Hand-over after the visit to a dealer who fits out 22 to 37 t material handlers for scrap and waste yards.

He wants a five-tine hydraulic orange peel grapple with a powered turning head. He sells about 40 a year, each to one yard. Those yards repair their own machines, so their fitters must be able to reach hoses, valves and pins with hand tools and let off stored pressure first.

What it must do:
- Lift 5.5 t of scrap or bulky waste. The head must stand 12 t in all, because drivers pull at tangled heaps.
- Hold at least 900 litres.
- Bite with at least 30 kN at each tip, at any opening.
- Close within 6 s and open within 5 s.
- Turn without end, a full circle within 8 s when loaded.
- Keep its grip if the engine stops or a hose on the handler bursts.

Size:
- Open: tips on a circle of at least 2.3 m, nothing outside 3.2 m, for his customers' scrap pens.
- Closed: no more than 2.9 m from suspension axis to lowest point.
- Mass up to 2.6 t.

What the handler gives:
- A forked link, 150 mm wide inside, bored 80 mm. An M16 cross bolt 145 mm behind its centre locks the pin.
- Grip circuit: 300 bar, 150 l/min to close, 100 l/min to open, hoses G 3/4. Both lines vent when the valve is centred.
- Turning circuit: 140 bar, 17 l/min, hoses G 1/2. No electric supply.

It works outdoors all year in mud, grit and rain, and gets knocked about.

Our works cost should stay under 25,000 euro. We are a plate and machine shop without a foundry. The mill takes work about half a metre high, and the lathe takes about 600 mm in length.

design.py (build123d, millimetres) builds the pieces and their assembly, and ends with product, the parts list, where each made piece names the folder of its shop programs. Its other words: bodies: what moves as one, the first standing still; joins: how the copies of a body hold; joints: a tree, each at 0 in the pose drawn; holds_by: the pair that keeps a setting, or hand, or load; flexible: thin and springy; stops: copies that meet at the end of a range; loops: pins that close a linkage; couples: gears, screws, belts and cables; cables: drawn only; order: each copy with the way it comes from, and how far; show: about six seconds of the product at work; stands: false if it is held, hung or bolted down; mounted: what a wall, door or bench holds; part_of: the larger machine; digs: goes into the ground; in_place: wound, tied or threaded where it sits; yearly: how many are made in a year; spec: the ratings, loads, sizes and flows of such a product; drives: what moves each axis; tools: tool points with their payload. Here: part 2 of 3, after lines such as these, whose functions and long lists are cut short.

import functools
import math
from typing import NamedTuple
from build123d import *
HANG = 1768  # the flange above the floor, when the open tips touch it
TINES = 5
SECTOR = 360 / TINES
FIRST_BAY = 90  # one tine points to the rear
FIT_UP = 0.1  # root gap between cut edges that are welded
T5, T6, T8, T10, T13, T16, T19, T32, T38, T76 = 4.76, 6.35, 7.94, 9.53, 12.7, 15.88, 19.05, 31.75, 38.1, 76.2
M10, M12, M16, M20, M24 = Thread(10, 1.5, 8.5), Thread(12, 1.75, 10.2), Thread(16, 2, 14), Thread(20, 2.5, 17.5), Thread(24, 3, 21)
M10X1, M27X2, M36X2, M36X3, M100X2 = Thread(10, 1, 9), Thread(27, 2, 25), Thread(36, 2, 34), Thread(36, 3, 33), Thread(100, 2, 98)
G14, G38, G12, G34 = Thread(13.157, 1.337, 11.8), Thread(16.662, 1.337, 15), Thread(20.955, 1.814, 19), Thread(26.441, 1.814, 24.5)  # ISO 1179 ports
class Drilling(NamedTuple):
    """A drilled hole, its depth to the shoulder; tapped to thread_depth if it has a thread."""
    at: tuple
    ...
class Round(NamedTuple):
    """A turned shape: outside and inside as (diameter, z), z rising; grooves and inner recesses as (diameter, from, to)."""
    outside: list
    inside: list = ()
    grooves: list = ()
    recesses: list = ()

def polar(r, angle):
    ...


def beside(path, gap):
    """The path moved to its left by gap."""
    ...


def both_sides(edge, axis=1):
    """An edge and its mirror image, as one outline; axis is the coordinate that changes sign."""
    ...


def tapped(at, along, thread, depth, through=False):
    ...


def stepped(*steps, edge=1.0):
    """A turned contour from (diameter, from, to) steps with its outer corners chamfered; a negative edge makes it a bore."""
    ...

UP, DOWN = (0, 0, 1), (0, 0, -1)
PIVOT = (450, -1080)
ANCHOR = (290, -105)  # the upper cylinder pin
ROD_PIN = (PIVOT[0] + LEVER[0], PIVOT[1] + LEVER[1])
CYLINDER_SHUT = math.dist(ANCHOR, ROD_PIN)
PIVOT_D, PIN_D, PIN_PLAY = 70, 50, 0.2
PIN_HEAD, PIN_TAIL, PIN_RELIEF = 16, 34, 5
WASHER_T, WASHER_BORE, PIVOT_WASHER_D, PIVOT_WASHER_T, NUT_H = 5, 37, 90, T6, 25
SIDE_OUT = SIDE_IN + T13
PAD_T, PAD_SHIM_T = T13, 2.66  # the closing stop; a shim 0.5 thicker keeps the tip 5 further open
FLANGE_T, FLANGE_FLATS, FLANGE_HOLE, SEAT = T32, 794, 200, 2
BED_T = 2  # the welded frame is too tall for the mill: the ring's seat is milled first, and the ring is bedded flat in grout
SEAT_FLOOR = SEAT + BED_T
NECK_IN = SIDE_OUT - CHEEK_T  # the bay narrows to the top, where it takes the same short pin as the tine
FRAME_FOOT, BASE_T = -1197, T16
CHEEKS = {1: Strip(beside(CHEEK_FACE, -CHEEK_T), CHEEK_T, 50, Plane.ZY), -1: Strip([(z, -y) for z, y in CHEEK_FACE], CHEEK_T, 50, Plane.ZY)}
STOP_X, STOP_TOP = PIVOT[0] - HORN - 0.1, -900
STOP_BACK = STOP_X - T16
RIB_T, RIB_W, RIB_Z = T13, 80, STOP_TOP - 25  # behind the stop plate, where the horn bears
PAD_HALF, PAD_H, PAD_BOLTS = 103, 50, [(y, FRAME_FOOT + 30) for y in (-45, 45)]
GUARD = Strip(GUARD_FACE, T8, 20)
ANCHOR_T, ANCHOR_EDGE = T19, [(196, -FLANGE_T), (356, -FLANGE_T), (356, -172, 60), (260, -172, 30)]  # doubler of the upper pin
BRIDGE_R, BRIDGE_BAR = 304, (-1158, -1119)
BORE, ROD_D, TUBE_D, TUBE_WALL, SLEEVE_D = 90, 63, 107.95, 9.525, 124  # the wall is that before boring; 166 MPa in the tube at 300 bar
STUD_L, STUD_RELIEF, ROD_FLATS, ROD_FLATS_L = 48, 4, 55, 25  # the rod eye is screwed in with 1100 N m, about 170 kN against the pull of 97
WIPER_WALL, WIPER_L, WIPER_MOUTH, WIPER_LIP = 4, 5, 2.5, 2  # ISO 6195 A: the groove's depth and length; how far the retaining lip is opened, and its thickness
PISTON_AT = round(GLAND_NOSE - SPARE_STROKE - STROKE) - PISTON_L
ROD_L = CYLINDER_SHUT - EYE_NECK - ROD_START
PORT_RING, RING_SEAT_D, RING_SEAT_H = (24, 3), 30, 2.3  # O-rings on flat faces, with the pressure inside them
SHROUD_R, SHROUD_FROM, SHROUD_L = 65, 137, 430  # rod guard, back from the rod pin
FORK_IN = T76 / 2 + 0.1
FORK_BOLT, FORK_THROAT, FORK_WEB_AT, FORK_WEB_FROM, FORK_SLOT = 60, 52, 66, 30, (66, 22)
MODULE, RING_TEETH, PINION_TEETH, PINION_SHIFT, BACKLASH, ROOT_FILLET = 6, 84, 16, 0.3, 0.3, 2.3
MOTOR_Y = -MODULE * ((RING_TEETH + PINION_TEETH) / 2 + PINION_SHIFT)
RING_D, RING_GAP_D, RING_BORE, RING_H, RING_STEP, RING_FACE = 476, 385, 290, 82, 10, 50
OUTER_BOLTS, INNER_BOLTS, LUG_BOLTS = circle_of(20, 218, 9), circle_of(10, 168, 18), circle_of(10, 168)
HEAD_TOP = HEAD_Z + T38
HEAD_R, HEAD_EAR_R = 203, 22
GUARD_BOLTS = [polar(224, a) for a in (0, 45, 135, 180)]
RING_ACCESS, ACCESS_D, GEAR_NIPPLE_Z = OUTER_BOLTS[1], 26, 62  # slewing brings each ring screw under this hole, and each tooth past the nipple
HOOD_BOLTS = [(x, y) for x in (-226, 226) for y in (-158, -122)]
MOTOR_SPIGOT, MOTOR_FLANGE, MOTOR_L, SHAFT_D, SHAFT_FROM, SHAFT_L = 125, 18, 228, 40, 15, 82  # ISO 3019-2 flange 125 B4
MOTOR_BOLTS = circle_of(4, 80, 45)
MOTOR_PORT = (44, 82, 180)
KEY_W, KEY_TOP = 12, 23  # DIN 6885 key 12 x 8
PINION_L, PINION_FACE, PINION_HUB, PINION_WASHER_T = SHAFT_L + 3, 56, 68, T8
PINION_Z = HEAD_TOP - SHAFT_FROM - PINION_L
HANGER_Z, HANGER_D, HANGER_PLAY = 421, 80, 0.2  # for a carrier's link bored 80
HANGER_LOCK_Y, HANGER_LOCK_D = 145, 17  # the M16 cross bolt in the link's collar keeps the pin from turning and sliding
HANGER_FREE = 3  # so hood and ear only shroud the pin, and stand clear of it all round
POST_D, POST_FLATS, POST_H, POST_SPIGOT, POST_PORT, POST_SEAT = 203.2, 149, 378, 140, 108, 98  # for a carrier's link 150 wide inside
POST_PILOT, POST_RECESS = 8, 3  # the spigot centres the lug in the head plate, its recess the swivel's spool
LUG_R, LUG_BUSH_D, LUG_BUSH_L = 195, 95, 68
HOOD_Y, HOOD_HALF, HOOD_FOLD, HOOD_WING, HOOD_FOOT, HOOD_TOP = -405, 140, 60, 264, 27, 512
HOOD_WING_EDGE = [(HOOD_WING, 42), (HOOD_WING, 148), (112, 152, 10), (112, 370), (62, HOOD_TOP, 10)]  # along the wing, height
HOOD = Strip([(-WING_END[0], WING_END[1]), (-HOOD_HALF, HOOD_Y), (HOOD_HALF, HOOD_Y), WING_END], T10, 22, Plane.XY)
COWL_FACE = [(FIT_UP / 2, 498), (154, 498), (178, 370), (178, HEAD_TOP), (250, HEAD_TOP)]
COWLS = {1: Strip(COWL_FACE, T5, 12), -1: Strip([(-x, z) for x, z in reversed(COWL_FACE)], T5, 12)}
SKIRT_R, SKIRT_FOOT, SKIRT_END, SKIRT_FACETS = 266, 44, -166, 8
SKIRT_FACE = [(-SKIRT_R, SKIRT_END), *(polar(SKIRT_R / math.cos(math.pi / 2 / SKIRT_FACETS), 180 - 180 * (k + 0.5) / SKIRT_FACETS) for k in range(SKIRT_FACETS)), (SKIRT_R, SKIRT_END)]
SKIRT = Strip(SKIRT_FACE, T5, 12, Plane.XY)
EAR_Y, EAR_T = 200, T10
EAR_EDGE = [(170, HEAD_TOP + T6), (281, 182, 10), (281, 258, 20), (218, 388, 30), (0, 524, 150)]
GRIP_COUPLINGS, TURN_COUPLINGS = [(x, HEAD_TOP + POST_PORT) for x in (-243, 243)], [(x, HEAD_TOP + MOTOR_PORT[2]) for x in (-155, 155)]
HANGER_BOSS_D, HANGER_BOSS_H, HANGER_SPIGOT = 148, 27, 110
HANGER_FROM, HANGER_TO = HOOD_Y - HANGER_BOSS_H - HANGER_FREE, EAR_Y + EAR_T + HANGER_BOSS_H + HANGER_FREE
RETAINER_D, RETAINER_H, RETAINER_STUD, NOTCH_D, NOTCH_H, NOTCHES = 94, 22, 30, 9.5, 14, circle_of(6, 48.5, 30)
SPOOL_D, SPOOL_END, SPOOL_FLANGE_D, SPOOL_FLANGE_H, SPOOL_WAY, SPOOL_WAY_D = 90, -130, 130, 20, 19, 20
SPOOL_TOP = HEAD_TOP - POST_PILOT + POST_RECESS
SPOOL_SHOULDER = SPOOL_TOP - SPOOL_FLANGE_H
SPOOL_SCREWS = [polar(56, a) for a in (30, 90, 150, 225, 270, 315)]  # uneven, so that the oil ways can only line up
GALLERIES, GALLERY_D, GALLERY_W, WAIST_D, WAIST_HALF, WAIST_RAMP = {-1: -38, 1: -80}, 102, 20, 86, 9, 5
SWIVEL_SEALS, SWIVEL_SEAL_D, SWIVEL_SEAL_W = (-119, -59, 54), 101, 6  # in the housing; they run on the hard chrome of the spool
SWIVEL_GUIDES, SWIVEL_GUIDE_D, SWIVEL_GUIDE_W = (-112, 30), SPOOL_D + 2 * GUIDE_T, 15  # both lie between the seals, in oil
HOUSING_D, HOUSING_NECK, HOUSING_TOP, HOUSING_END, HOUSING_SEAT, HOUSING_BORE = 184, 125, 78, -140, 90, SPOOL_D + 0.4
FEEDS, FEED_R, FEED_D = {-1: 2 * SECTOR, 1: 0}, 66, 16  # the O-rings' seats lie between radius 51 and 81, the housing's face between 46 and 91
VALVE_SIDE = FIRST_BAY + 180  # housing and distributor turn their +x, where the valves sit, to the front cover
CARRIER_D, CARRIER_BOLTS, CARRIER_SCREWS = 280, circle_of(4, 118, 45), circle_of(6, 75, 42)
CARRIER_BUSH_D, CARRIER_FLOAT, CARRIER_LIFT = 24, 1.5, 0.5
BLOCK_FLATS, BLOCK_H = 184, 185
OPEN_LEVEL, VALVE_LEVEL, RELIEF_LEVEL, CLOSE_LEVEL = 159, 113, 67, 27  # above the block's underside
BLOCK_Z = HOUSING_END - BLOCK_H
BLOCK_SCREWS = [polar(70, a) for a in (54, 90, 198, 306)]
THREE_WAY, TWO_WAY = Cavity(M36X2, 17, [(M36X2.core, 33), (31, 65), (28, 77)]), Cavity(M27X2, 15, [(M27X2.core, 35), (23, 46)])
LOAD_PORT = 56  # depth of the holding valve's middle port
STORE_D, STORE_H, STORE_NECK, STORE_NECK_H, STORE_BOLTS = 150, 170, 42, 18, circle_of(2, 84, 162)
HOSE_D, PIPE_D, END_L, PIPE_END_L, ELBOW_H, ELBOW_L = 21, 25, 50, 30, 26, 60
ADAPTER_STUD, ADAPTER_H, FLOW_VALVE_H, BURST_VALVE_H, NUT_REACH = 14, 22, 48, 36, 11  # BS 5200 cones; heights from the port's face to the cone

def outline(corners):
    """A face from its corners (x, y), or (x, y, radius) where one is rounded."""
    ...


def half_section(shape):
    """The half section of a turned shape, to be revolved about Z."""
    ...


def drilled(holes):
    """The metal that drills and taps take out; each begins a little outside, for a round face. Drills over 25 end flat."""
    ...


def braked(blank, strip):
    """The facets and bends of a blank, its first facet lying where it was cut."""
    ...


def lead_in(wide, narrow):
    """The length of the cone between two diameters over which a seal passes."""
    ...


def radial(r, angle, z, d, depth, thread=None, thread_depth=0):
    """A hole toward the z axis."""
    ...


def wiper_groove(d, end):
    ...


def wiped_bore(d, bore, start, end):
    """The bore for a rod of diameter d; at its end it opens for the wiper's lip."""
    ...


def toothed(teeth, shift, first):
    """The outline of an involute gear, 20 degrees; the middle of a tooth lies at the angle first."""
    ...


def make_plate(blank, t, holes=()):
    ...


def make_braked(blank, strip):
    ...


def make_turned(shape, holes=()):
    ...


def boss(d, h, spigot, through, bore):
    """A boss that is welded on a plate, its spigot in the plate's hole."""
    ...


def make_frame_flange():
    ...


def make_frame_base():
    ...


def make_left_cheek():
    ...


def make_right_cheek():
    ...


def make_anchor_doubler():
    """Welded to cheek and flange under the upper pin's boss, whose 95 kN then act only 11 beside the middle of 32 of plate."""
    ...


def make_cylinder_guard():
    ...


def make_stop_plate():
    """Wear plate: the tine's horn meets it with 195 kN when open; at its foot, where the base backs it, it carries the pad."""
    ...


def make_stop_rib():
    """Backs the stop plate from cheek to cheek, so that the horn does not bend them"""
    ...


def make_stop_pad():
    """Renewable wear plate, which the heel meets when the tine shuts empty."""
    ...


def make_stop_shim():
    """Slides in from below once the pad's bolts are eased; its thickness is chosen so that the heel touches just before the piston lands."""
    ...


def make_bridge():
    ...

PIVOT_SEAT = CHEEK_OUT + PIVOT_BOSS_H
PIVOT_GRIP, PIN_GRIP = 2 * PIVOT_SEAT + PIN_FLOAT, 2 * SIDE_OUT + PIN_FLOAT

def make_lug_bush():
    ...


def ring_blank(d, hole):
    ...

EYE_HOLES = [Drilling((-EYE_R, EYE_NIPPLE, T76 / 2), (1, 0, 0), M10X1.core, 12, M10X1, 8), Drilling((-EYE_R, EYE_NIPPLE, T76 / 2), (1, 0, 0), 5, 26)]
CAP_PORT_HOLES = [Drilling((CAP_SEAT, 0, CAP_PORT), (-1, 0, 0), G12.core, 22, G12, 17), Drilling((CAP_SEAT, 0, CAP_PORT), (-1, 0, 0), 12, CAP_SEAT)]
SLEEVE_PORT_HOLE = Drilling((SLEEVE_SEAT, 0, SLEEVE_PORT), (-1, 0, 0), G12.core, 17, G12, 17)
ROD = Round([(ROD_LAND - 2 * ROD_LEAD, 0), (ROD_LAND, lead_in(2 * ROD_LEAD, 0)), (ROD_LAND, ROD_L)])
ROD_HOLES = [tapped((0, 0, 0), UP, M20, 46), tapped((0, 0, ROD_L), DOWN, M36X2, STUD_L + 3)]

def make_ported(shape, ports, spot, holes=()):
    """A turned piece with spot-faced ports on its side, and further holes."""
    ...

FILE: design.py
def make_piston_rod():
    with BuildPart() as rod:
        revolve(half_section(ROD), Axis.Z)
        with Locations((-ROD_FLATS, 0, ROD_L), (ROD_FLATS, 0, ROD_L)):
            Box(ROD_FLATS, ROD_D, 2 * ROD_FLATS_L, mode=Mode.SUBTRACT)  # for the spanner; they never reach the wiper
        add(drilled(ROD_HOLES), mode=Mode.SUBTRACT)
    return rod.part


# Rod guard: x runs outward from the cylinder's axis, y back from the rod pin

SHROUD_ARC = math.pi * (SHROUD_R + T5 / 2)


def shroud_blank():
    return outline([(0, 0), (SHROUD_ARC, 0), (SHROUD_ARC, SHROUD_L), (0, SHROUD_L)])


def make_shroud():
    with BuildPart() as shroud:
        with BuildSketch(Plane.XZ):
            with Locations((0, SHROUD_R + T5)):
                Circle(SHROUD_R + T5)
                Circle(SHROUD_R, mode=Mode.SUBTRACT)
                Rectangle(2 * SHROUD_R, 3 * SHROUD_R, align=(Align.MAX, Align.CENTER), mode=Mode.SUBTRACT)
        extrude(amount=-SHROUD_L)
    return shroud.part


def fork_leg_blank():
    seat = math.sqrt((SHROUD_R + T5) ** 2 - FORK_IN ** 2) + FIT_UP
    corners = [(-44, -44, 43), (50, -44, 43), (94, 30, 40), (96, 178, 50), (seat + 6, 200, 4), (seat, 200), (seat, SHROUD_FROM - FIT_UP), (FORK_THROAT, SHROUD_FROM - FIT_UP), (FORK_THROAT, 105, 6), (-44, 70, 20)]
    with BuildSketch() as blank:
        add(outline(corners))
        Circle(PIN_D / 2 + 0.4, mode=Mode.SUBTRACT)
        with Locations((0, FORK_BOLT)):
            Circle(5.5, mode=Mode.SUBTRACT)
    return blank.sketch


def make_fork_leg():
    return make_plate(fork_leg_blank(), T6)


def fork_web_blank():
    with BuildSketch() as blank:
        add(outline(both_sides([(FORK_WEB_FROM, FORK_IN - FIT_UP), (SHROUD_FROM - FIT_UP, FORK_IN - FIT_UP)])))
        SlotOverall(2 * FORK_SLOT[0], FORK_SLOT[1], mode=Mode.SUBTRACT)  # open toward the nipple, for the grease gun
    return blank.sketch


def make_fork_web():
    return make_plate(fork_web_blank(), T6)


# Head

HEAD_SCREW_SEAT = 17
HEAD_CLEAR = [*(Drilling((*p, T38), DOWN, 17.5, T38) for p in INNER_BOLTS), *(Drilling((*p, T38), DOWN, 22, T38) for p in LUG_BOLTS)]
HEAD_MOTOR = [tapped((x, MOTOR_Y + y, T38), DOWN, M12, T38, True) for x, y in MOTOR_BOLTS]
HEAD_GUARDS = [tapped((*p, T38), DOWN, M12, T38, True) for p in GUARD_BOLTS + HOOD_BOLTS]
HEAD_SEAT_D, HEAD_HOLE, HEAD_COUNTERBORE = RING_GAP_D - 0.7, POST_SPIGOT + 0.3, 26


def head_plate_blank(stock=0):
    with BuildSketch() as blank:
        add(outline(both_sides([(84, -392, 25), (105, -250, 60), (250, -180, 15), (250, -100, 20), (150, -70)], 0)))
        Circle(HEAD_R)
        with Locations(*GUARD_BOLTS):
            Circle(HEAD_EAR_R)
        for x, y in GUARD_BOLTS:
            with Locations(Rot(0, 0, math.degrees(math.atan2(y, x))) * Pos(math.hypot(x, y), 0)):
                Rectangle(2 * HEAD_EAR_R, 2 * HEAD_EAR_R, align=(Align.MAX, Align.CENTER))
        Circle(HEAD_HOLE / 2 - stock, mode=Mode.SUBTRACT)
        with Locations((0, MOTOR_Y)):
            Circle(MOTOR_SPIGOT / 2 - stock, mode=Mode.SUBTRACT)
    return blank.sketch


def make_head_plate():
    with BuildPart() as plate:
        extrude(head_plate_blank(), T38)
        Cylinder(HEAD_SEAT_D / 2, 2 * SEAT, mode=Mode.SUBTRACT)  # seat and pilot of the inner race
        with Locations(*((*p, T38) for p in INNER_BOLTS)):
            Cylinder(HEAD_COUNTERBORE / 2, 2 * HEAD_SCREW_SEAT, mode=Mode.SUBTRACT)
        add(drilled(HEAD_CLEAR + HEAD_MOTOR + HEAD_GUARDS), mode=Mode.SUBTRACT)
    return plate.part


POST_BORE_Z, POST_RELIEF = HANGER_Z - HEAD_TOP, HANGER_D + 6
POST_FACE, POST_RECESS_D = POST_RECESS - POST_PILOT, SPOOL_FLANGE_D + 0.2
POST_WAYS = [Drilling((side * SPOOL_WAY, 0, POST_FACE), UP, SPOOL_WAY_D, POST_PORT - POST_FACE) for side in (-1, 1)]
POST_TAPPED = [tapped((*p, POST_FACE), UP, M10, 19) for p in SPOOL_SCREWS]
POST_PORTS = [h for side in (-1, 1) for h in (Drilling((side * POST_SEAT, 0, POST_PORT), (-side, 0, 0), G34.core, 25, G34, 19),
                                               Drilling((side * POST_SEAT, 0, POST_PORT), (-side, 0, 0), 18, POST_SEAT - SPOOL_WAY))]
POST_GREASE = [Drilling((0, 0, POST_H), DOWN, M10X1.core, POST_H - POST_BORE_Z - POST_RELIEF / 2 + 2, M10X1, 9)]
POST_SPOT_D = 42
POST = Round([(POST_SPIGOT - 2, -POST_PILOT), (POST_SPIGOT, 1 - POST_PILOT), (POST_SPIGOT, T32), (POST_D, T32), (POST_D, POST_H - 4), (POST_D - 8, POST_H)],
             recesses=[(POST_RECESS_D, -POST_PILOT, POST_FACE)])


def make_lug_post():
    with BuildPart() as post:
        revolve(half_section(POST), Axis.Z)
        Box(2 * POST_D, POST_FLATS, 2 * POST_H, mode=Mode.INTERSECT)
        with Locations(Location((0, 0, POST_BORE_Z), (90, 0, 0))):
            Cylinder(POST_RELIEF / 2, POST_FLATS, mode=Mode.SUBTRACT)
            with Locations((0, 0, -POST_FLATS / 2), (0, 0, POST_FLATS / 2)):
                Cylinder(LUG_BUSH_D / 2, 2 * LUG_BUSH_L, mode=Mode.SUBTRACT)
        chamfer(post.edges().filter_by(GeomType.CIRCLE).filter_by(lambda e: abs(e.radius - LUG_BUSH_D / 2) < 0.01 and abs(e.arc_center.Y) > POST_FLATS / 2 - 1), 1)
        for side in (-1, 1):
            with BuildSketch(Plane(origin=(side * POST_SEAT, 0, POST_PORT), z_dir=(side, 0, 0))):
                Circle(POST_SPOT_D / 2)
            extrude(amount=10, mode=Mode.SUBTRACT)
        add(drilled(POST_WAYS + POST_TAPPED + POST_PORTS + POST_GREASE), mode=Mode.SUBTRACT)
    return post.part


LUG_FLANGE_HOLES = [Drilling((*p, T32), DOWN, 22, T32) for p in LUG_BOLTS]
LUG_HOLE = POST_SPIGOT + 0.2


def lug_flange_blank(stock=0):
    return ring_blank(2 * LUG_R, LUG_HOLE - 2 * stock)


def make_lug_flange():
    return make_plate(lug_flange_blank(), T32, LUG_FLANGE_HOLES)


def hood_front_blank():
    begin, end, _ = HOOD.bends[1]
    middle = HOOD.length / 2
    edge = [(begin, HOOD_FOOT), (end, HOOD_FOOT), *((HOOD.starts[2] + along, *rest) for along, *rest in HOOD_WING_EDGE)]
    with BuildSketch() as blank:
        add(outline([(middle + u, -z, *r) for u, z, *r in both_sides([(u - middle, *rest) for u, *rest in edge], 0)]))
        with Locations((middle, -HANGER_Z)):
            Circle(HANGER_SPIGOT / 2 + FIT_UP, mode=Mode.SUBTRACT)
    return blank.sketch


def make_hood_front():
    return make_braked(hood_front_blank(), HOOD)


def cowl_blank(side):
    """Half the hood's roof, a side wall and its foot."""
    fold, half = math.radians(HOOD_FOLD), COWLS[1]
    wing = lambda x: HOOD_Y + (x + T5 - HOOD_HALF) * math.tan(fold) + T10 / math.cos(fold) + 1  # where the cowl meets the hood's wing
    top, knee, foot = (bend[:2] for bend in half.bends)
    nose, roof, wall, rear = HOOD_Y + T10 + FIT_UP, wing(COWL_FACE[1][0] + 2), wing(COWL_FACE[2][0]), -160
    front, back = HOOD_BOLTS[0][1] - 18, HOOD_BOLTS[1][1] + 20
    corners = [(0, nose), (118, nose), (top[0] - 4, roof), (top[1], roof), (knee[0], wall), (foot[0] - 50, wall), (foot[0] - 4, front), (half.length, front, 8),
               (half.length, back, 8), (knee[1] + 110, back, 20), (knee[1] + 4, rear), (0, rear)]
    along = lambda u: u if side > 0 else half.length - u
    with BuildSketch() as blank:
        add(outline([(along(u), *rest) for u, *rest in corners]))
        with Locations(*((along(half.length - COWL_FACE[-1][0] + x), y) for x, y in HOOD_BOLTS if x > 0)):
            Circle(7, mode=Mode.SUBTRACT)
    return blank.sketch


def make_left_cowl():
    return make_braked(cowl_blank(-1), COWLS[-1])


def make_right_cowl():
    return make_braked(cowl_blank(1), COWLS[1])


def guard_skirt_blank():
    return outline([(0, -SKIRT_FOOT), (SKIRT.length, -SKIRT_FOOT), (SKIRT.length, -HEAD_TOP), (0, -HEAD_TOP)])


GEAR_NIPPLE = SKIRT.place.inverse() * Location(Plane(origin=(0, SKIRT_R + T5, GEAR_NIPPLE_Z), z_dir=(0, -1, 0)))
SKIRT_HOLE = tapped(tuple(GEAR_NIPPLE.position), tuple(Plane(GEAR_NIPPLE).z_dir), M10X1, T5, True)


def make_guard_skirt():
    with BuildPart() as skirt:
        add(braked(guard_skirt_blank(), SKIRT))
        add(drilled([SKIRT_HOLE]), mode=Mode.SUBTRACT)
    return skirt.part


def guard_top_blank():
    end, edge = HOOD_BOLTS[1][1] + 26, beside(SKIRT_FACE, 2)
    with BuildSketch() as blank:
        add(outline([(edge[0][0], end), *edge[1:-1], (edge[-1][0], end)]))
        Circle(LUG_R + 4, mode=Mode.SUBTRACT)
        Rectangle(2 * LUG_R + 8, 2 * LUG_R, align=(Align.CENTER, Align.MAX), mode=Mode.SUBTRACT)
        with Locations(*GUARD_BOLTS):
            Circle(7, mode=Mode.SUBTRACT)
        with Locations(RING_ACCESS):
            Circle(ACCESS_D / 2, mode=Mode.SUBTRACT)
    return blank.sketch


def make_guard_top():
    return make_plate(guard_top_blank(), T6)


def rear_ear_blank():
    with BuildSketch() as blank:
        add(outline(both_sides(EAR_EDGE, 0)))
        with Locations((0, HANGER_Z)):
            Circle(HANGER_SPIGOT / 2 + FIT_UP, mode=Mode.SUBTRACT)
        for places, thread in ((GRIP_COUPLINGS, G34), (TURN_COUPLINGS, G12)):
            with Locations(*places):
                Circle(thread.d / 2 + 0.5, mode=Mode.SUBTRACT)
    return blank.sketch


def make_rear_ear():
    """Shrouds the rear end of the suspension pin and carries the four hose couplings."""
    return make_plate(rear_ear_blank(), EAR_T)


HANGER_BOSS = boss(HANGER_BOSS_D, HANGER_BOSS_H, HANGER_SPIGOT, T10, HANGER_D + 2 * HANGER_FREE)
HANGER_L = HANGER_TO - HANGER_FROM
HANGER = Round(stepped((HANGER_D - HANGER_PLAY, 0, HANGER_L), edge=2))
HANGER_HOLES = [*(tapped((0, 0, z), way, M24, RETAINER_STUD + 3) for z, way in ((0, UP), (HANGER_L, DOWN))), radial(HANGER_D / 2, 0, HANGER_TO - HANGER_LOCK_Y, HANGER_LOCK_D, HANGER_D)]
RETAINER_RELIEF = 6
RETAINER = Round([(M24.d - 4, -RETAINER_STUD), (M24.d, 2 - RETAINER_STUD), (M24.d, 0), (RETAINER_D - 2, 0), (RETAINER_D, 1), (RETAINER_D, RETAINER_H - 4), (RETAINER_D - 8, RETAINER_H)],
                 grooves=[(M24.d - 4.4, -RETAINER_RELIEF, 0)])
RETAINER_CENTRE = Drilling((0, 0, RETAINER_H), DOWN, 8, 2)


def make_hanger_boss():
    return make_turned(HANGER_BOSS)


def make_suspension_pin():
    return make_turned(HANGER, HANGER_HOLES)


def make_retainer():
    """A cap that screws into the pin's end, with notches for a hook spanner."""
    with BuildPart() as retainer:
        revolve(half_section(RETAINER), Axis.Z)
        with BuildSketch(Plane.XY.offset(RETAINER_H)):
            with Locations(*NOTCHES):
                Circle(NOTCH_D / 2)
        extrude(amount=-NOTCH_H, mode=Mode.SUBTRACT)
        add(drilled([RETAINER_CENTRE]), mode=Mode.SUBTRACT)
    return retainer.part


PINION_TIP = MODULE * (PINION_TEETH + 2 + 2 * PINION_SHIFT)
PINION = Round([(PINION_TIP, 0), (PINION_TIP, PINION_FACE), (PINION_HUB, PINION_FACE), (PINION_HUB, PINION_L - 1), (PINION_HUB - 2, PINION_L)], stepped((SHAFT_D, 0, PINION_L), edge=-1))
KEYWAY_TOP = KEY_TOP + 0.3


def make_pinion():
    with BuildPart() as pinion:
        extrude(toothed(PINION_TEETH, PINION_SHIFT, 0), PINION_L)
        revolve(half_section(PINION._replace(outside=[(PINION_TIP + 2, 0), (PINION_TIP + 2, PINION_FACE), *PINION.outside[2:]])), Axis.Z, mode=Mode.INTERSECT)
        Box(KEYWAY_TOP, KEY_W, PINION_L, align=(Align.MIN, Align.CENTER, Align.MIN), mode=Mode.SUBTRACT)
    return pinion.part


def pinion_washer_blank():
    return ring_blank(58, 13.5)


def make_pinion_washer():
    return make_plate(pinion_washer_blank(), PINION_WASHER_T)


# Swivel and distributor

SPOOL_LAND = SPOOL_D - 0.05  # the chrome makes it up
SPOOL = Round([(SPOOL_LAND - 4, SPOOL_END), (SPOOL_LAND, SPOOL_END + 5), (SPOOL_LAND, SPOOL_SHOULDER), *stepped((SPOOL_FLANGE_D, SPOOL_SHOULDER, SPOOL_TOP))])
WAISTS = [[(SPOOL_D, z - WAIST_HALF - WAIST_RAMP), (WAIST_D, z - WAIST_HALF), (WAIST_D, z + WAIST_HALF), (SPOOL_D, z + WAIST_HALF + WAIST_RAMP)]
          for z in sorted(GALLERIES.values())]  # the seals pass the cross holes untouched
SPOOL_WAYS = [Drilling((side * SPOOL_WAY, 0, SPOOL_TOP), DOWN, SPOOL_WAY_D, SPOOL_TOP - z + 4) for side, z in GALLERIES.items()]
SPOOL_CROSS = [Drilling((side * SPOOL_D / 2, 0, z), (-side, 0, 0), FEED_D, SPOOL_D / 2 - SPOOL_WAY) for side, z in GALLERIES.items()]
SPOOL_CLEAR = [Drilling((*p, SPOOL_TOP), DOWN, 11, SPOOL_FLANGE_H) for p in SPOOL_SCREWS]


def make_swivel_spool():
    with BuildPart() as spool:
        revolve(half_section(SPOOL), Axis.Z)
        with BuildSketch(Plane.XZ):
            for waist in WAISTS:
                Polygon(*((d / 2, z) for d, z in reversed(waist)), align=None)
        revolve(axis=Axis.Z, mode=Mode.SUBTRACT)
        with Locations(*(way.at for way in SPOOL_WAYS)):
            Cylinder(RING_SEAT_D / 2, 2 * RING_SEAT_H, mode=Mode.SUBTRACT)
        add(drilled(SPOOL_WAYS + SPOOL_CROSS + SPOOL_CLEAR), mode=Mode.SUBTRACT)
    return spool.part


SWIVEL_WIPER = wiper_groove(SPOOL_D, HOUSING_TOP)
HOUSING = Round(stepped((HOUSING_D, HOUSING_END, -SEAT_FLOOR), (HOUSING_NECK, -SEAT_FLOOR, HOUSING_TOP)), wiped_bore(SPOOL_D, HOUSING_BORE, HOUSING_END, HOUSING_TOP),
                recesses=[*((SWIVEL_SEAL_D, z - SWIVEL_SEAL_W / 2, z + SWIVEL_SEAL_W / 2) for z in SWIVEL_SEALS), *((SWIVEL_GUIDE_D, z, z + SWIVEL_GUIDE_W) for z in SWIVEL_GUIDES),
                          *((GALLERY_D, z - GALLERY_W / 2, z + GALLERY_W / 2) for z in GALLERIES.values()), SWIVEL_WIPER])
HOUSING_PORTS = [radial(HOUSING_SEAT, FEEDS[side], z, G38.core, HOUSING_SEAT - SPOOL_D / 2, G38, 14) for side, z in GALLERIES.items()]
HOUSING_HOLES = [*(Drilling((*polar(FEED_R, FEEDS[side]), HOUSING_END), UP, FEED_D, z - HOUSING_END) for side, z in GALLERIES.items()),
                 *(tapped((*p, HOUSING_END), UP, M12, 20) for p in BLOCK_SCREWS), *(tapped((*p, -SEAT_FLOOR), DOWN, M10, 21) for p in CARRIER_SCREWS),
                 radial(HOUSING_D / 2, 252, HOUSING_END + 6, 5, (HOUSING_D - SPOOL_D) / 2 + 1)]  # the last vents the room under the spool
PLUG_SPOT_D = 26


def make_swivel_housing():
    return make_ported(HOUSING, HOUSING_PORTS, PLUG_SPOT_D, HOUSING_HOLES)


def swivel_carrier_blank():
    with BuildSketch() as blank:
        add(ring_blank(CARRIER_D, HOUSING_NECK + 0.6))
        with Locations(*CARRIER_BOLTS):
            Circle(CARRIER_BUSH_D / 2 + CARRIER_FLOAT, mode=Mode.SUBTRACT)
        with Locations(*CARRIER_SCREWS):
            Circle(5.5, mode=Mode.SUBTRACT)
    return blank.sketch


def make_swivel_carrier():
    """The torque arm: it hangs the housing in the frame and turns it, and floats under four bushes, so that the guide rings alone centre it on the spool."""
    return make_plate(swivel_carrier_blank(), T8)


CARRIER_BUSH_L = T8 + CARRIER_LIFT + 4
CARRIER_BUSH = Round(stepped((CARRIER_BUSH_D, 0, T8 + CARRIER_LIFT), (36, T8 + CARRIER_LIFT, CARRIER_BUSH_L), edge=0.5), [(12.5, 0), (12.5, CARRIER_BUSH_L)])


def make_carrier_bush():
    return make_turned(CARRIER_BUSH)


def from_flat(angle, z, *hole):
    return radial(BLOCK_FLATS / 2, angle, z, *hole)


def cavity_bore(cavity):
    """As (diameter, depth). Side ports open above a cone, where the seal of the next bore passes clear of them."""
    line = [(cavity.thread.d, 0), (cavity.thread.d, cavity.thread_depth), (cavity.thread.core, cavity.thread_depth)]
    for (wide, step), (narrow, _) in zip(cavity.bores, cavity.bores[1:]):
        line += [(wide, step), (narrow, step + lead_in(wide, narrow))]
    return [*line, cavity.bores[-1]]


BLOCK_R, RISER_R = BLOCK_FLATS / 2, BLOCK_FLATS / 2 - LOAD_PORT
OPEN_PORTS, CLOSE_PORTS = ([(FIRST_BAY - VALVE_SIDE + SECTOR * (k + half)) % 360 for k in range(TINES)] for half in (0, 0.5))
HOSE_PORTS = [from_flat(a, z, G12.core, 21, G12, 16) for ports, z in ((OPEN_PORTS, OPEN_LEVEL), (CLOSE_PORTS, CLOSE_LEVEL)) for a in ports]
STARS = [from_flat(a, z, 11 if a else 17, BLOCK_R - 2) for ports, z in ((OPEN_PORTS, OPEN_LEVEL), (CLOSE_PORTS, CLOSE_LEVEL)) for a in ports]
CARTRIDGES = {  # the cavity, and the drilling from its nose
    "Back-pressure valve": (TWO_WAY, from_flat(FEEDS[1], OPEN_LEVEL, FEED_D, BLOCK_R + 4)),  # from the opening feed to the rod sides
    "Holding valve": (THREE_WAY, from_flat(FEEDS[1], VALVE_LEVEL, 18, BLOCK_R + 6)),  # from the closing feed to the riser; the opening feed is its pilot
    "Relief valve": (TWO_WAY, from_flat(FEEDS[1], RELIEF_LEVEL, 14, LOAD_PORT)),  # from the riser to the opening feed
    "Bleed valve": (TWO_WAY, from_flat(FEEDS[-1], RELIEF_LEVEL, 8, BLOCK_R - 4))}  # from the accumulator to the closing feed
CLOSING_WAY = from_flat(FEEDS[-1], VALVE_LEVEL, G38.core, BLOCK_R, G38, 14)
RISER = Drilling((RISER_R, 0, 0), UP, G38.core, VALVE_LEVEL - 2, G38, 14)  # locked oil, from the holding valve to the five closing ports
STORE_PORT = Drilling((0, 0, 0), UP, G34.core, 22, G34, 17)
GAUGES = [(SECTOR, OPEN_LEVEL), (SECTOR, RELIEF_LEVEL), (3 * SECTOR, OPEN_LEVEL)]  # test points of the rod sides and of the locked oil; drain valve of the rod sides
GAUGE_PORTS = [from_flat(*at, G14.core, 18, G14, 13) for at in GAUGES]
BLOCK_FEEDS = [Drilling((*polar(FEED_R, FEEDS[side]), BLOCK_H), DOWN, FEED_D, BLOCK_H - z) for side, z in ((-1, VALVE_LEVEL), (1, OPEN_LEVEL))]
BLOCK_HOLES = [*HOSE_PORTS, *STARS, *(nose for _, nose in CARTRIDGES.values()), CLOSING_WAY, RISER, *BLOCK_FEEDS, *(feed._replace(d=12, depth=BLOCK_H - RELIEF_LEVEL) for feed in BLOCK_FEEDS),
               STORE_PORT, Drilling((0, 0, 0), UP, 12, RELIEF_LEVEL + 4), *GAUGE_PORTS, *(from_flat(*at, 8, BLOCK_R - 4) for at in GAUGES),
               *(tapped((*p, 0), UP, M12, 20) for p in STORE_BOLTS), *(Drilling((*p, z), way, 13.5, BLOCK_H / 2 + 2) for z, way in ((0, UP), (BLOCK_H, DOWN)) for p in BLOCK_SCREWS)]


def make_distributor():
    """Each line passes its valve and parts into five. Accumulator, relief valve, bleed valve and a test point lie on the locked oil, behind the holding valve; drain valve and the other test point lie on the rod sides' oil."""
    with BuildPart() as block:
        with BuildSketch():
            RegularPolygon(BLOCK_R, 2 * TINES, major_radius=False, rotation=SECTOR / 4)
        extrude(amount=BLOCK_H)
        for cavity, nose in CARTRIDGES.values():
            with Locations(Plane(origin=nose.at, z_dir=nose.along)):
                add(make_turned(Round(cavity_bore(cavity))), mode=Mode.SUBTRACT)
        with Locations(*(feed.at for feed in BLOCK_FEEDS)):
            Cylinder(RING_SEAT_D / 2, 2 * RING_SEAT_H, mode=Mode.SUBTRACT)
        add(drilled(BLOCK_HOLES), mode=Mode.SUBTRACT)
    return block.part


def accumulator_clamp_blank():
    reach = math.hypot(*STORE_BOLTS[0])
    with BuildSketch() as blank:
        add(outline(both_sides([(reach + 24, 18, 15), (0, 46, 46), (-reach - 24, 18, 15)])))
        Circle(STORE_NECK / 2 + 0.5, mode=Mode.SUBTRACT)  # shields the gas valve
        with Locations((-reach, 0), (reach, 0)):
            Circle(7, mode=Mode.SUBTRACT)
    return blank.sketch


def make_accumulator_clamp():
    """Steadies the accumulator's lower end, so that shocks don't bend its stud."""
    return make_plate(accumulator_clamp_blank(), T16)


# Bought units and standard parts

FOOT = (Align.CENTER, Align.CENTER, Align.MIN)
HUNG = (Align.CENTER, Align.CENTER, Align.MAX)
RING_SCREW_SEAT = RING_H - 17
OUTER_NIPPLE_HOLES = [Drilling((*polar(RING_D / 2, a), 16), (*polar(-1, a), 0), M10X1.core, 12, M10X1, 8) for a in (36, 144)]
INNER_HOLES = [*(tapped((*p, RING_H), DOWN, M16, 40) for p in INNER_BOLTS), *(tapped((*p, RING_H), DOWN, M20, 40) for p in LUG_BOLTS)]
MOTOR_PORTS = [tapped((side * MOTOR_PORT[0], *MOTOR_PORT[1:]), (-side, 0, 0), G12, 16) for side in (-1, 1)]
SHAFT_HOLE = tapped((0, 0, -SHAFT_FROM - SHAFT_L), UP, M12, 25)
STORE_TOP, STORE_STUD = STORE_H + STORE_NECK_H, 16


def make_outer_race():
    with BuildPart() as race:
        Cylinder(RING_D / 2, RING_H - RING_FACE, align=FOOT)
        extrude(toothed(RING_TEETH, 0, 180 / RING_TEETH).moved(Pos(0, 0, RING_H - RING_FACE)), RING_FACE)
        Cylinder(RING_GAP_D / 2, RING_H, align=FOOT, mode=Mode.SUBTRACT)
        with Locations(*((*p, RING_H) for p in OUTER_BOLTS)):
            CounterBoreHole(8.75, 13, RING_H - RING_SCREW_SEAT)
        add(drilled(OUTER_NIPPLE_HOLES), mode=Mode.SUBTRACT)
    return race.part


def make_ring_bed():
    with BuildPart() as bed:
        extrude(ring_blank(RING_D, RING_GAP_D), BED_T)
        with Locations(*OUTER_BOLTS):
            Hole(8.75)
    return bed.part


def make_inner_race():
    return make_turned(Round(stepped((RING_GAP_D - 1, 0, RING_H)), stepped((RING_BORE, 0, RING_H), edge=-1)), INNER_HOLES)


def make_motor_case():
    """Orbital motor with the cross-port relief valve on its port face; z = 0 is its flange."""
    with BuildPart() as case:
        Cylinder(MOTOR_SPIGOT / 2 - 0.03, 8, align=HUNG)
        with BuildSketch():
            RectangleRounded(143, 143, 15)
            with Locations(*MOTOR_BOLTS):
                Circle(7, mode=Mode.SUBTRACT)
        extrude(amount=MOTOR_FLANGE)
        Cylinder(58, MOTOR_L - 10, align=FOOT)
        for z, h in ((85, 30), (117, 20), (139, MOTOR_L - 139)):  # gear set, channel plate, valve housing
            with BuildSketch(Plane.XY.offset(z)):
                Rectangle(120, 120)
                Circle(66, mode=Mode.INTERSECT)
            extrude(amount=h)
        with Locations((0, MOTOR_PORT[1], MOTOR_PORT[2] + 5)):
            Box(2 * MOTOR_PORT[0], 2 * (MOTOR_PORT[1] - 60), 70)
            with Locations((-22, 0, 35), (22, 0, 35)):
                Cylinder(11, 14, align=FOOT)  # caps of the relief valves
        Cylinder(25.05, 2 * 60, mode=Mode.SUBTRACT)
        add(drilled(MOTOR_PORTS), mode=Mode.SUBTRACT)
    return case.part


def make_motor_shaft():
    with BuildPart() as shaft:
        revolve(half_section(Round(stepped((SHAFT_D - 0.02, -SHAFT_FROM - SHAFT_L, -SHAFT_FROM), (50, -SHAFT_FROM, 59.9)))), Axis.Z)
        with BuildSketch(Plane.YZ):
            with Locations((0, -SHAFT_FROM - SHAFT_L / 2)):
                SlotOverall(70, KEY_W - 0.03, rotation=90)
        extrude(amount=KEY_TOP)
        add(drilled([SHAFT_HOLE]), mode=Mode.SUBTRACT)
    return shaft.part


def hexagon(flats, z):
    with BuildSketch(Plane.XY.offset(z)) as face:
        RegularPolygon(flats / 2, 6, major_radius=False)
    return face.sketch


def make_accumulator():
    """Its oil stud points up, its gas valve down."""
    r = STORE_D / 2
    with BuildPart() as store:
        revolve(outline([(0, -13), (STORE_NECK / 2, -13), (STORE_NECK / 2, 0), (38, 0), (r, 22, 45), (r, STORE_H - 22, 45), (38, STORE_H), (0, STORE_H)]).moved(Rot(90, 0, 0)), Axis.Z)
        extrude(hexagon(41, STORE_H), STORE_NECK_H)
        with Locations((0, 0, STORE_TOP)):
            Cylinder(G34.d / 2, STORE_STUD, align=FOOT)
        add(drilled([Drilling((0, 0, STORE_TOP + STORE_STUD), DOWN, 14, 30)]), mode=Mode.SUBTRACT)
    return store.part


def make_cartridge(cavity, flats, *head, port=None):
    """A screw-in valve, z into the block: a sealing land at the mouth of each narrower bore, a waist at each side port. Above its hexagon stand the
    (diameter, height) steps of head. With port it is drawn open from its nose to that depth, else shut."""
    steps, end = [(cavity.thread.d, 0, cavity.thread_depth - 2)], cavity.bores[-1][1] - 1
    for (wide, step), (narrow, _) in zip(cavity.bores, cavity.bores[1:]):
        land = step + lead_in(wide, narrow) + 0.5
        steps += [(narrow - 5, steps[-1][2], land), (narrow - 0.04, land, min(land + 9, end))]
    with BuildPart() as valve:
        revolve(half_section(Round(stepped(*steps))), Axis.Z)
        extrude(hexagon(flats, 0), -18)
        for d, height in head:
            Cylinder(d / 2, height, align=HUNG)
        if port:
            add(drilled([Drilling((0, 0, end), DOWN, 13, end - port), radial(14, 0, port, 12, 28)]), mode=Mode.SUBTRACT)
    return valve.part


def make_holding_valve():
    """In at the nose, out at the middle port, pilot next to the thread."""
    return make_cartridge(THREE_WAY, 41, (30, 26), port=LOAD_PORT)


def make_back_pressure_valve():
    return make_cartridge(TWO_WAY, 32, (24, 44), port=BLOCK_R - FEED_R)


def make_relief_valve():
    return make_cartridge(TWO_WAY, 32, (26, 50), (16, 66))


def make_bleed_valve():
    with BuildPart() as valve:
        add(make_cartridge(TWO_WAY, 32, (12, 40)))
        extrude(hexagon(19, -18), -8)  # the needle's lock nut
    return valve.part


def make_test_point():
    with BuildPart() as point:
        Cylinder(G14.d / 2, 12, align=HUNG)
        extrude(hexagon(19, 0), 9)
        Cylinder(7, 14, align=FOOT)
        with Locations((0, 0, 14)):
            Cylinder(10, 24, align=FOOT)  # the dust cap
    return point.part


def make_drain_valve():
    """A needle valve; the fitter pushes a hose over its vent tube."""
    with BuildPart() as valve:
        Cylinder(G14.d / 2, 12, align=HUNG)
        extrude(hexagon(19, 0), 20)
        extrude(hexagon(10, 20), 16)  # the needle's spindle
        with Locations(Plane(origin=(0, 0, 11), z_dir=(1, 0, 0))):
            Cylinder(3, 26, align=FOOT)
    return valve.part


def make_adapter(thread, flats, line, height):
    """A stud with its sealing ring at the port's face, z = 0, and a threaded cone for a swivel nut at height."""
    with BuildPart() as adapter:
        Cylinder(thread.d / 2, ADAPTER_STUD, align=HUNG)
        Cylinder(thread.d / 2, height, align=FOOT)
        extrude(hexagon(flats, 0), height - ADAPTER_STUD)
        Cylinder(line / 2 - 4.5, 2 * height, mode=Mode.SUBTRACT)
    return adapter.part


def make_line_end(thread, flats, line, length, elbow=False):
    """A stem with its swivel nut, which turns while the line stays still; z = 0 is the cone. On a hose it has a crimped ferrule."""
    with BuildPart() as end:
        extrude(hexagon(flats, -NUT_REACH), NUT_REACH + 8)
        Cylinder(thread.d / 2, NUT_REACH, align=HUNG, mode=Mode.SUBTRACT)
        if elbow:
            Cylinder(line / 2 - 1, ELBOW_H, align=FOOT)
            with Locations((0, 0, ELBOW_H)):
                Sphere(line / 2)
        with Locations(Plane(origin=(0, 0, ELBOW_H), z_dir=(1, 0, 0)) if elbow else Plane.XY):
            Cylinder(line / 2 - 1.2, length, align=FOOT)
            with Locations((0, 0, length)):
                Cylinder(*((line / 2 + 2.5, 34) if line == HOSE_D else (line / 2, 14)), align=HUNG)
            Cylinder(line / 2 - 5, length, align=FOOT, mode=Mode.SUBTRACT)
        if elbow:
            Cylinder(line / 2 - 4.5, ELBOW_H + 6, align=FOOT, mode=Mode.SUBTRACT)
    return end.part


COUPLING_TAIL, COUPLING_HEX, COUPLING_STUD, COUPLING_NUT_H = 42, 14, 32, 9


def make_coupling(thread, flats, hose):
    """A bulkhead coupling: its threaded tail passes through the plate and takes the lock nut and the line's swivel nut, its stud the carrier's hose."""
    with BuildPart() as coupling:
        Cylinder(thread.d / 2, COUPLING_TAIL, align=HUNG)
        extrude(hexagon(flats, 0), COUPLING_HEX)
        Cylinder(thread.d / 2, COUPLING_STUD, align=FOOT)
        Cylinder(hose / 2 - 4.5, 2 * COUPLING_TAIL, mode=Mode.SUBTRACT)
    return coupling.part


def make_coupling_nut(thread, flats):
    with BuildPart() as nut:
        with BuildSketch():
            RegularPolygon(flats / 2, 6, major_radius=False)
            Circle(thread.d / 2, mode=Mode.SUBTRACT)
        extrude(amount=COUPLING_NUT_H)
    return nut.part

def make_plug():
    with BuildPart() as plug:
        Cylinder(G38.d / 2, 12, align=HUNG)
        Cylinder(11, 4, align=FOOT)
        with BuildSketch(Plane.XY.offset(4)):
            RegularPolygon(4, 6, major_radius=False)
        extrude(amount=-7, mode=Mode.SUBTRACT)
    return plug.part


def make_grease_nipple():
    with BuildPart() as nipple:
        outside = [(8.8, -5.5), (M10X1.d, -4.9), (M10X1.d, 0), (6, 0), (6, 3), (4.9, 4.4), (4.9, 5.8), (6.5, 6.8), (6.5, 7.9), (3.2, 10.5)]
        revolve(half_section(Round(outside)), Axis.Z)
        with BuildSketch():
            RegularPolygon(5.5, 6, major_radius=False, rotation=30)
        extrude(amount=3)
        with Locations((0, 0, 10.5)):
            Cylinder(1, 1, mode=Mode.SUBTRACT)
            with Locations((0, 0, -0.9)):
                Sphere(0.9)  # the ball that closes it
        with Locations((0, 0, -5.5)):
            Cylinder(1.25, 8.5, align=FOOT, mode=Mode.SUBTRACT)
    return nipple.part


def make_socket_screw(d, length):
    with BuildPart() as screw:
        Cylinder(d / 2, length, align=HUNG)
        Cylinder({10: 8}.get(d, 0.75 * d), d, align=FOOT)
        with BuildSketch(Plane.XY.offset(d)):
            RegularPolygon({10: 8, 12: 10, 16: 14, 20: 17}[d] / 2, 6, major_radius=False)
        extrude(amount=-0.55 * d, mode=Mode.SUBTRACT)
    return screw.part


def make_hexagon_bolt(d, length):
    flats, head = {10: (16, 6.4), 12: (18, 7.5), 16: (24, 10), 20: (30, 12.5)}[d]
    with BuildPart() as bolt:
        with BuildSketch():
            RegularPolygon(flats / 2, 6, major_radius=False)
        extrude(amount=head)
        Cone(flats / 2 + 1.7 * head, flats / 2 - 0.2, head, align=FOOT, mode=Mode.INTERSECT)
        Cylinder(d / 2, length, align=HUNG)
    return bolt.part


def make_pin_nut():
    with BuildPart() as nut:
        with BuildSketch():
            RegularPolygon(55 / 2, 6, major_radius=False)
        extrude(amount=NUT_H - 6)
        Cylinder(26.5, NUT_H, align=FOOT)  # the collar that holds the locking ring
        chamfer(nut.edges().group_by(Axis.Z)[-1], 3)
        Cylinder(M36X3.d / 2, NUT_H, align=FOOT, mode=Mode.SUBTRACT)
    return nut.part


def make_ring(bore, d, length):
    """Washers and plain seals."""
    return make_turned(Round([(d, 0), (d, length)], [(bore, 0), (bore, length)]))


def make_guide_ring(bore, d, length):
    """Cut from tape, with a gap."""
    with BuildPart() as ring:
        revolve(half_section(Round([(d, 0), (d, length)], [(bore, 0), (bore, length)])), Axis.Z, 356)
    return ring.part


def make_u_cup(bore, d, length):
    """Its lips open to +z, toward the pressure; it is drawn as it is before fitting, 12 % wider than its groove."""
    r, w = bore / 2, (d - bore) / 2
    corners = [(0.5, 0.5), (0.3, 1), (0.08, 1), (-0.06, 0.88), (-0.06, 0.7), (0.02, 0.35), (0.02, 0), (0.98, 0), (0.98, 0.35), (1.06, 0.7), (1.06, 0.88), (0.92, 1), (0.7, 1)]
    with BuildPart() as seal:
        with BuildSketch(Plane.XZ):
            Polygon(*((r + a * w, b * length) for a, b in corners), align=None)
        revolve(axis=Axis.Z)
    return seal.part


def make_wiper(rod):
    """Its heel sits in the groove, and its lip stands out through the housing's mouth; it is drawn as it is before fitting."""
    heel, top = WIPER_L - 0.2, WIPER_L + WIPER_LIP + 1
    corners = [(0.5, 0), (WIPER_WALL + 0.2, 0), (WIPER_WALL + 0.2, heel), (WIPER_MOUTH - 0.3, heel), (0.6, top), (-0.4, top), (-0.4, top - 1), (0.5, heel - 1)]
    with BuildPart() as wiper:
        with BuildSketch(Plane.XZ):
            Polygon(*((rod / 2 + r, z) for r, z in corners), align=None)
        revolve(axis=Axis.Z)
    return wiper.part


def make_access_plug():
    return make_turned(Round([(ACCESS_D - 2, -3), (ACCESS_D + 3, -0.5), (ACCESS_D + 3, 0), (ACCESS_D, 0), (ACCESS_D, T6), (ACCESS_D + 6, T6), (ACCESS_D + 4, T6 + 2.5)], recesses=[(ACCESS_D - 7, -3, T6)]))


def make_o_ring(bore, cord):
    with BuildPart() as ring:
        Torus((bore + cord) / 2, cord / 2)
    return ring.part


# Places

def facing(at, z_dir, x_dir=None):
    return Location(Plane(origin=at, z_dir=z_dir, x_dir=x_dir) if x_dir else Plane(origin=at, z_dir=z_dir))


def along_pin(centre, y, way):
    """On a pin's axis in a bay, z pointing that way along it."""
    return facing((centre[0], y, centre[1]), (0, way, 0), (1, 0, 0))


def upright(y):
    """For a plate drawn in x and height, whose face toward +y lies at y."""
    return along_pin((0, 0), y, -1)


def mouth(hole, x_dir=None):
    return facing(hole.at, [-v for v in hole.along], x_dir)


FLIP = Rot(180, 0, 0)
GRAPPLE = Pos(0, 0, HANG)
BAYS = [GRAPPLE * Rot(0, 0, FIRST_BAY + SECTOR * k) for k in range(TINES)]
GAPS = [bay * Rot(0, 0, SECTOR / 2) for bay in BAYS]
ARMS = [bay * Pos(PIVOT[0], 0, PIVOT[1]) for bay in BAYS]
ROD_WAY = Vector(ROD_PIN[0] - ANCHOR[0], 0, ROD_PIN[1] - ANCHOR[1]).normalized()
RAMS = [bay * facing((ANCHOR[0], 0, ANCHOR[1]), ROD_WAY, (ROD_WAY.Z, 0, -ROD_WAY.X)) for bay in BAYS]
TOP_EYE = facing((0, T76 / 2, 0), (0, -1, 0), (1, 0, 0))
ROD_EYE = facing((0, -T76 / 2, CYLINDER_SHUT), (0, 1, 0), (1, 0, 0))
FORKS = [ram * facing((0, 0, CYLINDER_SHUT), (0, -1, 0), (-1, 0, 0)) for ram in RAMS]
EYES = [ram * eye for eye in (TOP_EYE, ROD_EYE) for ram in RAMS]
PISTONS = [ram * Pos(0, 0, PISTON_AT) for ram in RAMS]
HEAD = GRAPPLE * Pos(0, 0, HEAD_TOP)
MOTOR = HEAD * Pos(0, MOTOR_Y, 0)
SWIVEL = GRAPPLE * Rot(0, 0, VALVE_SIDE)
BLOCK = SWIVEL * Pos(0, 0, BLOCK_Z)
STORE = BLOCK * Pos(0, 0, -STORE_TOP)
ACROSS = facing((0, 0, 0), (1, 0, 0), (0, 1, 0))  # for a plate drawn in y and height
PIVOT_PINS = [bay * along_pin(PIVOT, PIVOT_SEAT, 1) for bay in BAYS]
SHORT_PINS = [bay * along_pin(centre, SIDE_OUT, 1) for centre in (ANCHOR, ROD_PIN) for bay in BAYS]
PIVOT_ENDS, SHORT_ENDS = [p * Pos(0, 0, -PIVOT_GRIP) * FLIP for p in PIVOT_PINS], [p * Pos(0, 0, -PIN_GRIP) * FLIP for p in SHORT_PINS]
NUTS = [*(p * Pos(0, 0, PIVOT_WASHER_T) for p in PIVOT_ENDS), *(p * Pos(0, 0, WASHER_T) for p in SHORT_ENDS)]
RETAINERS = [GRAPPLE * along_pin((0, HANGER_Z), y, way) for y, way in ((HANGER_FROM, -1), (HANGER_TO, 1))]
VALVES = {name: BLOCK * facing(nose.at, nose.along, UP) for name, (_, nose) in CARTRIDGES.items()}
TEST_POINTS, DRAIN_VALVE = [BLOCK * mouth(hole) for hole in GAUGE_PORTS[:2]], BLOCK * mouth(GAUGE_PORTS[2], DOWN)
FLOW_VALVES = [BLOCK * mouth(hole, DOWN) for hole in HOSE_PORTS[:TINES]]
BURST_VALVES = [ram * mouth(CAP_PORT_HOLES[0], UP) for ram in RAMS]
ADAPTERS = [*(ram * mouth(SLEEVE_PORT_HOLE) for ram in RAMS), *(BLOCK * mouth(hole, DOWN) for hole in HOSE_PORTS[TINES:]), *(MOTOR * mouth(hole, (0, 1, 0)) for hole in MOTOR_PORTS)]
PIPE_ADAPTERS = [HEAD * mouth(hole) for hole in POST_PORTS[::2]]
COUPLINGS = [GRAPPLE * along_pin(p, EAR_Y + EAR_T, 1) for p in GRIP_COUPLINGS + TURN_COUPLINGS]
CONES, TAILS = [p * Pos(0, 0, ADAPTER_H) for p in ADAPTERS], [p * Pos(0, 0, -COUPLING_TAIL) * FLIP for p in COUPLINGS]
BLOCK_ELBOWS, MOTOR_ELBOWS = [*(p * Pos(0, 0, FLOW_VALVE_H) for p in FLOW_VALVES), *CONES[TINES:2 * TINES]], CONES[2 * TINES:]
CAP_ELBOWS = [p * Pos(0, 0, BURST_VALVE_H) for p in BURST_VALVES]
HOSE_ENDS = CONES[:TINES] + TAILS[2:]
PIPE_ENDS = [p * Pos(0, 0, ADAPTER_H) for p in PIPE_ADAPTERS] + TAILS[:2]
PLUGS = [*(SWIVEL * mouth(hole) for hole in HOUSING_PORTS), *(BLOCK * mouth(hole) for hole in (CLOSING_WAY, RISER))]
NIPPLES = [*(p * Pos(0, 0, PIN_HEAD) for p in PIVOT_PINS), *(eye * mouth(EYE_HOLES[0]) for eye in EYES), HEAD * mouth(POST_GREASE[0]),
           *(GRAPPLE * Pos(0, 0, -SEAT) * mouth(hole) for hole in OUTER_NIPPLE_HOLES), GRAPPLE * SKIRT.place * mouth(SKIRT_HOLE)]
PORT_RINGS = [*(GRAPPLE * Pos(side * SPOOL_WAY, 0, SPOOL_TOP - RING_SEAT_H / 2) for side in (-1, 1)), *(BLOCK * Pos(*feed.at) * Pos(0, 0, -RING_SEAT_H / 2) for feed in BLOCK_FEEDS)]
SIDES = (1, -1)


def copies(piece, places, *within):
    """The piece at each place, once for each place within it."""
    return [piece.moved(place * inner) for place in places for inner in within or [Location()]]


def spots(points, z):
    return [Pos(x, y, z) for x, y in points]


if __name__ == "__main__":
    assembly = Compound(children=[
        GRAPPLE * along_pin((0, HANGER_Z), HANGER_TO, -1) * make_suspension_pin(),  # Suspension pin-1
        *copies(make_retainer(), RETAINERS),  # Retainer
        HEAD * make_lug_post(),  # Lug post-1
        HEAD * make_lug_flange(),  # Lug flange-1
        *copies(make_lug_bush(), [GRAPPLE], *(along_pin((0, HANGER_Z), s * POST_FLATS / 2, -s) for s in SIDES)),  # Lug bush
        *copies(make_hexagon_bolt(20, 100), [HEAD], *spots(LUG_BOLTS, T32)),  # Lug bolt
        HEAD * Pos(0, 0, -T38) * make_head_plate(),  # Head plate-1
        *copies(make_socket_screw(16, 50), [HEAD], *spots(INNER_BOLTS, -HEAD_SCREW_SEAT)),  # Head screw
        GRAPPLE * HOOD.place * make_hood_front(),  # Hood front-1
        GRAPPLE * COWLS[-1].place * make_left_cowl(),  # Left cowl-1
        GRAPPLE * COWLS[1].place * make_right_cowl(),  # Right cowl-1
        *copies(make_hanger_boss(), [GRAPPLE], along_pin((0, HANGER_Z), HOOD_Y, -1), along_pin((0, HANGER_Z), EAR_Y + EAR_T, 1)),  # Hanger boss
        HEAD * make_guard_top(),  # Guard top-1
        GRAPPLE * SKIRT.place * make_guard_skirt(),  # Guard skirt-1
        HEAD * Pos(*RING_ACCESS) * make_access_plug(),  # Access plug-1
        GRAPPLE * upright(EAR_Y + EAR_T) * make_rear_ear(),  # Rear ear-1
        *copies(make_hexagon_bolt(12, 30), [HEAD], *spots(GUARD_BOLTS, T6), *spots(HOOD_BOLTS, T5)),  # Guard bolt
        GRAPPLE * Pos(0, 0, RING_STEP - SEAT) * make_inner_race(),  # Slewing ring inner race-1
        GRAPPLE * Pos(0, 0, -SEAT) * make_outer_race(),  # Slewing ring outer race-1
        GRAPPLE * Pos(0, 0, -SEAT_FLOOR) * make_ring_bed(),  # Ring bed-1
        *copies(make_socket_screw(16, 90), [GRAPPLE], *spots(OUTER_BOLTS, RING_SCREW_SEAT - SEAT)),  # Ring screw
        MOTOR * make_motor_case(),  # Slew motor case-1
        MOTOR * make_motor_shaft(),  # Slew motor shaft-1
        *copies(make_socket_screw(12, 45), [MOTOR], *spots(MOTOR_BOLTS, MOTOR_FLANGE)),  # Motor screw
        GRAPPLE * Pos(0, MOTOR_Y, PINION_Z) * make_pinion(),  # Pinion-1
        GRAPPLE * Pos(0, MOTOR_Y, PINION_Z) * FLIP * make_pinion_washer(),  # Pinion washer-1
        GRAPPLE * Pos(0, MOTOR_Y, PINION_Z - PINION_WASHER_T) * FLIP * make_hexagon_bolt(12, 30),  # Pinion bolt-1
        GRAPPLE * make_swivel_spool(),  # Swivel spool-1
        *copies(make_socket_screw(10, 35), [GRAPPLE * p * FLIP for p in spots(SPOOL_SCREWS, SPOOL_SHOULDER)]),  # Spool screw
        *copies(make_ring(SPOOL_D - 0.8, SWIVEL_SEAL_D + 0.8, 5), [Pos(0, 0, HANG + z - 2.5) for z in SWIVEL_SEALS]),  # Swivel seal
        *copies(make_guide_ring(SPOOL_D + 0.06, SWIVEL_GUIDE_D, SWIVEL_GUIDE_W - 0.4), [Pos(0, 0, HANG + z + 0.2) for z in SWIVEL_GUIDES]),  # Swivel guide ring
        GRAPPLE * Pos(0, 0, SWIVEL_WIPER[1]) * make_wiper(SPOOL_D),  # Swivel wiper-1
        SWIVEL * make_swivel_housing(),  # Swivel housing-1
        SWIVEL * Pos(0, 0, -SEAT_FLOOR) * make_swivel_carrier(),  # Swivel carrier-1
        *copies(make_socket_screw(10, 25), [SWIVEL], *spots(CARRIER_SCREWS, T8 - SEAT_FLOOR)),  # Carrier screw
        *copies(make_carrier_bush(), [GRAPPLE], *spots(CARRIER_BOLTS, -SEAT_FLOOR)),  # Carrier bush
        *copies(make_hexagon_bolt(12, 35), [GRAPPLE], *spots(CARRIER_BOLTS, CARRIER_BUSH_L - SEAT_FLOOR)),  # Carrier bolt
        BLOCK * make_distributor(),  # Distributor-1
        *copies(make_socket_screw(12, 200), [BLOCK * p * FLIP for p in spots(BLOCK_SCREWS, 0)]),  # Distributor screw
        VALVES["Holding valve"] * make_holding_valve(),  # Holding valve-1
        VALVES["Back-pressure valve"] * make_back_pressure_valve(),  # Back-pressure valve-1
        VALVES["Relief valve"] * make_relief_valve(),  # Relief valve-1
        VALVES["Bleed valve"] * make_bleed_valve(),  # Bleed valve-1
        *copies(make_test_point(), TEST_POINTS),  # Test point
        DRAIN_VALVE * make_drain_valve(),  # Drain valve-1
        *copies(make_plug(), PLUGS),  # Screw plug
        *copies(make_o_ring(*PORT_RING), PORT_RINGS),  # Port ring
        STORE * make_accumulator(),  # Accumulator-1
        STORE * facing((0, 0, 0), DOWN, (*STORE_BOLTS[0], 0)) * make_accumulator_clamp(),  # Accumulator clamp-1
        *copies(make_hexagon_bolt(12, 220), [STORE * p * FLIP for p in spots(STORE_BOLTS, -T16)]),  # Accumulator bolt
        *copies(make_adapter(G12, 27, HOSE_D, ADAPTER_H), ADAPTERS),  # Port adapter
        *copies(make_adapter(G12, 27, HOSE_D, FLOW_VALVE_H), FLOW_VALVES),  # Flow valve
        *copies(make_adapter(G12, 27, HOSE_D, BURST_VALVE_H), BURST_VALVES),  # Burst valve
        *copies(make_adapter(G34, 32, PIPE_D, ADAPTER_H), PIPE_ADAPTERS),  # Pipe adapter
        *copies(make_line_end(G12, 27, HOSE_D, ELBOW_L, True), BLOCK_ELBOWS + MOTOR_ELBOWS + CAP_ELBOWS),  # Hose elbow
        *copies(make_line_end(G12, 27, HOSE_D, END_L), HOSE_ENDS),  # Hose end
        *copies(make_line_end(G34, 32, PIPE_D, PIPE_END_L), PIPE_ENDS),  # Pipe end
        *copies(make_coupling(G34, 36, PIPE_D), COUPLINGS[:2]),  # Grip coupling
        *copies(make_coupling(G12, 30, HOSE_D), COUPLINGS[2:]),  # Turn coupling
        *copies(make_coupling_nut(G34, 36), COUPLINGS[:2], Pos(0, 0, -EAR_T) * FLIP),  # Grip coupling nut
        *copies(make_coupling_nut(G12, 30), COUPLINGS[2:], Pos(0, 0, -EAR_T) * FLIP),  # Turn coupling nut
        GRAPPLE * Pos(0, 0, -FLANGE_T) * make_frame_flange(),  # Frame flange-1
        GRAPPLE * Pos(0, 0, FRAME_FOOT) * make_frame_base(),  # Frame base-1
        *copies(make_left_cheek(), BAYS, CHEEKS[1].place),  # Left cheek
        *copies(make_right_cheek(), BAYS, CHEEKS[-1].place),  # Right cheek
        *copies(make_anchor_doubler(), BAYS, upright(NECK_IN), upright(ANCHOR_T - NECK_IN)),  # Anchor doubler
        *copies(make_cylinder_guard(), BAYS, GUARD.place),  # Cylinder guard
        *copies(make_stop_plate(), BAYS, Pos(STOP_BACK, 0, 0) * ACROSS),  # Stop plate
        *copies(make_stop_rib(), BAYS, Pos(0, 0, RIB_Z)),  # Stop rib
        *copies(make_stop_shim(), BAYS, Pos(STOP_X, 0, 0) * ACROSS),  # Stop shim
        *copies(make_stop_pad(), BAYS, Pos(STOP_X + PAD_SHIM_T, 0, 0) * ACROSS),  # Stop pad
        *copies(make_hexagon_bolt(12, 30), [bay * Pos(STOP_X, 0, 0) * ACROSS for bay in BAYS], *spots(PAD_BOLTS, PAD_SHIM_T + PAD_T)),  # Pad bolt
        *copies(make_bridge(), GAPS, Pos(BRIDGE_R, 0, 0) * ACROSS),  # Bridge
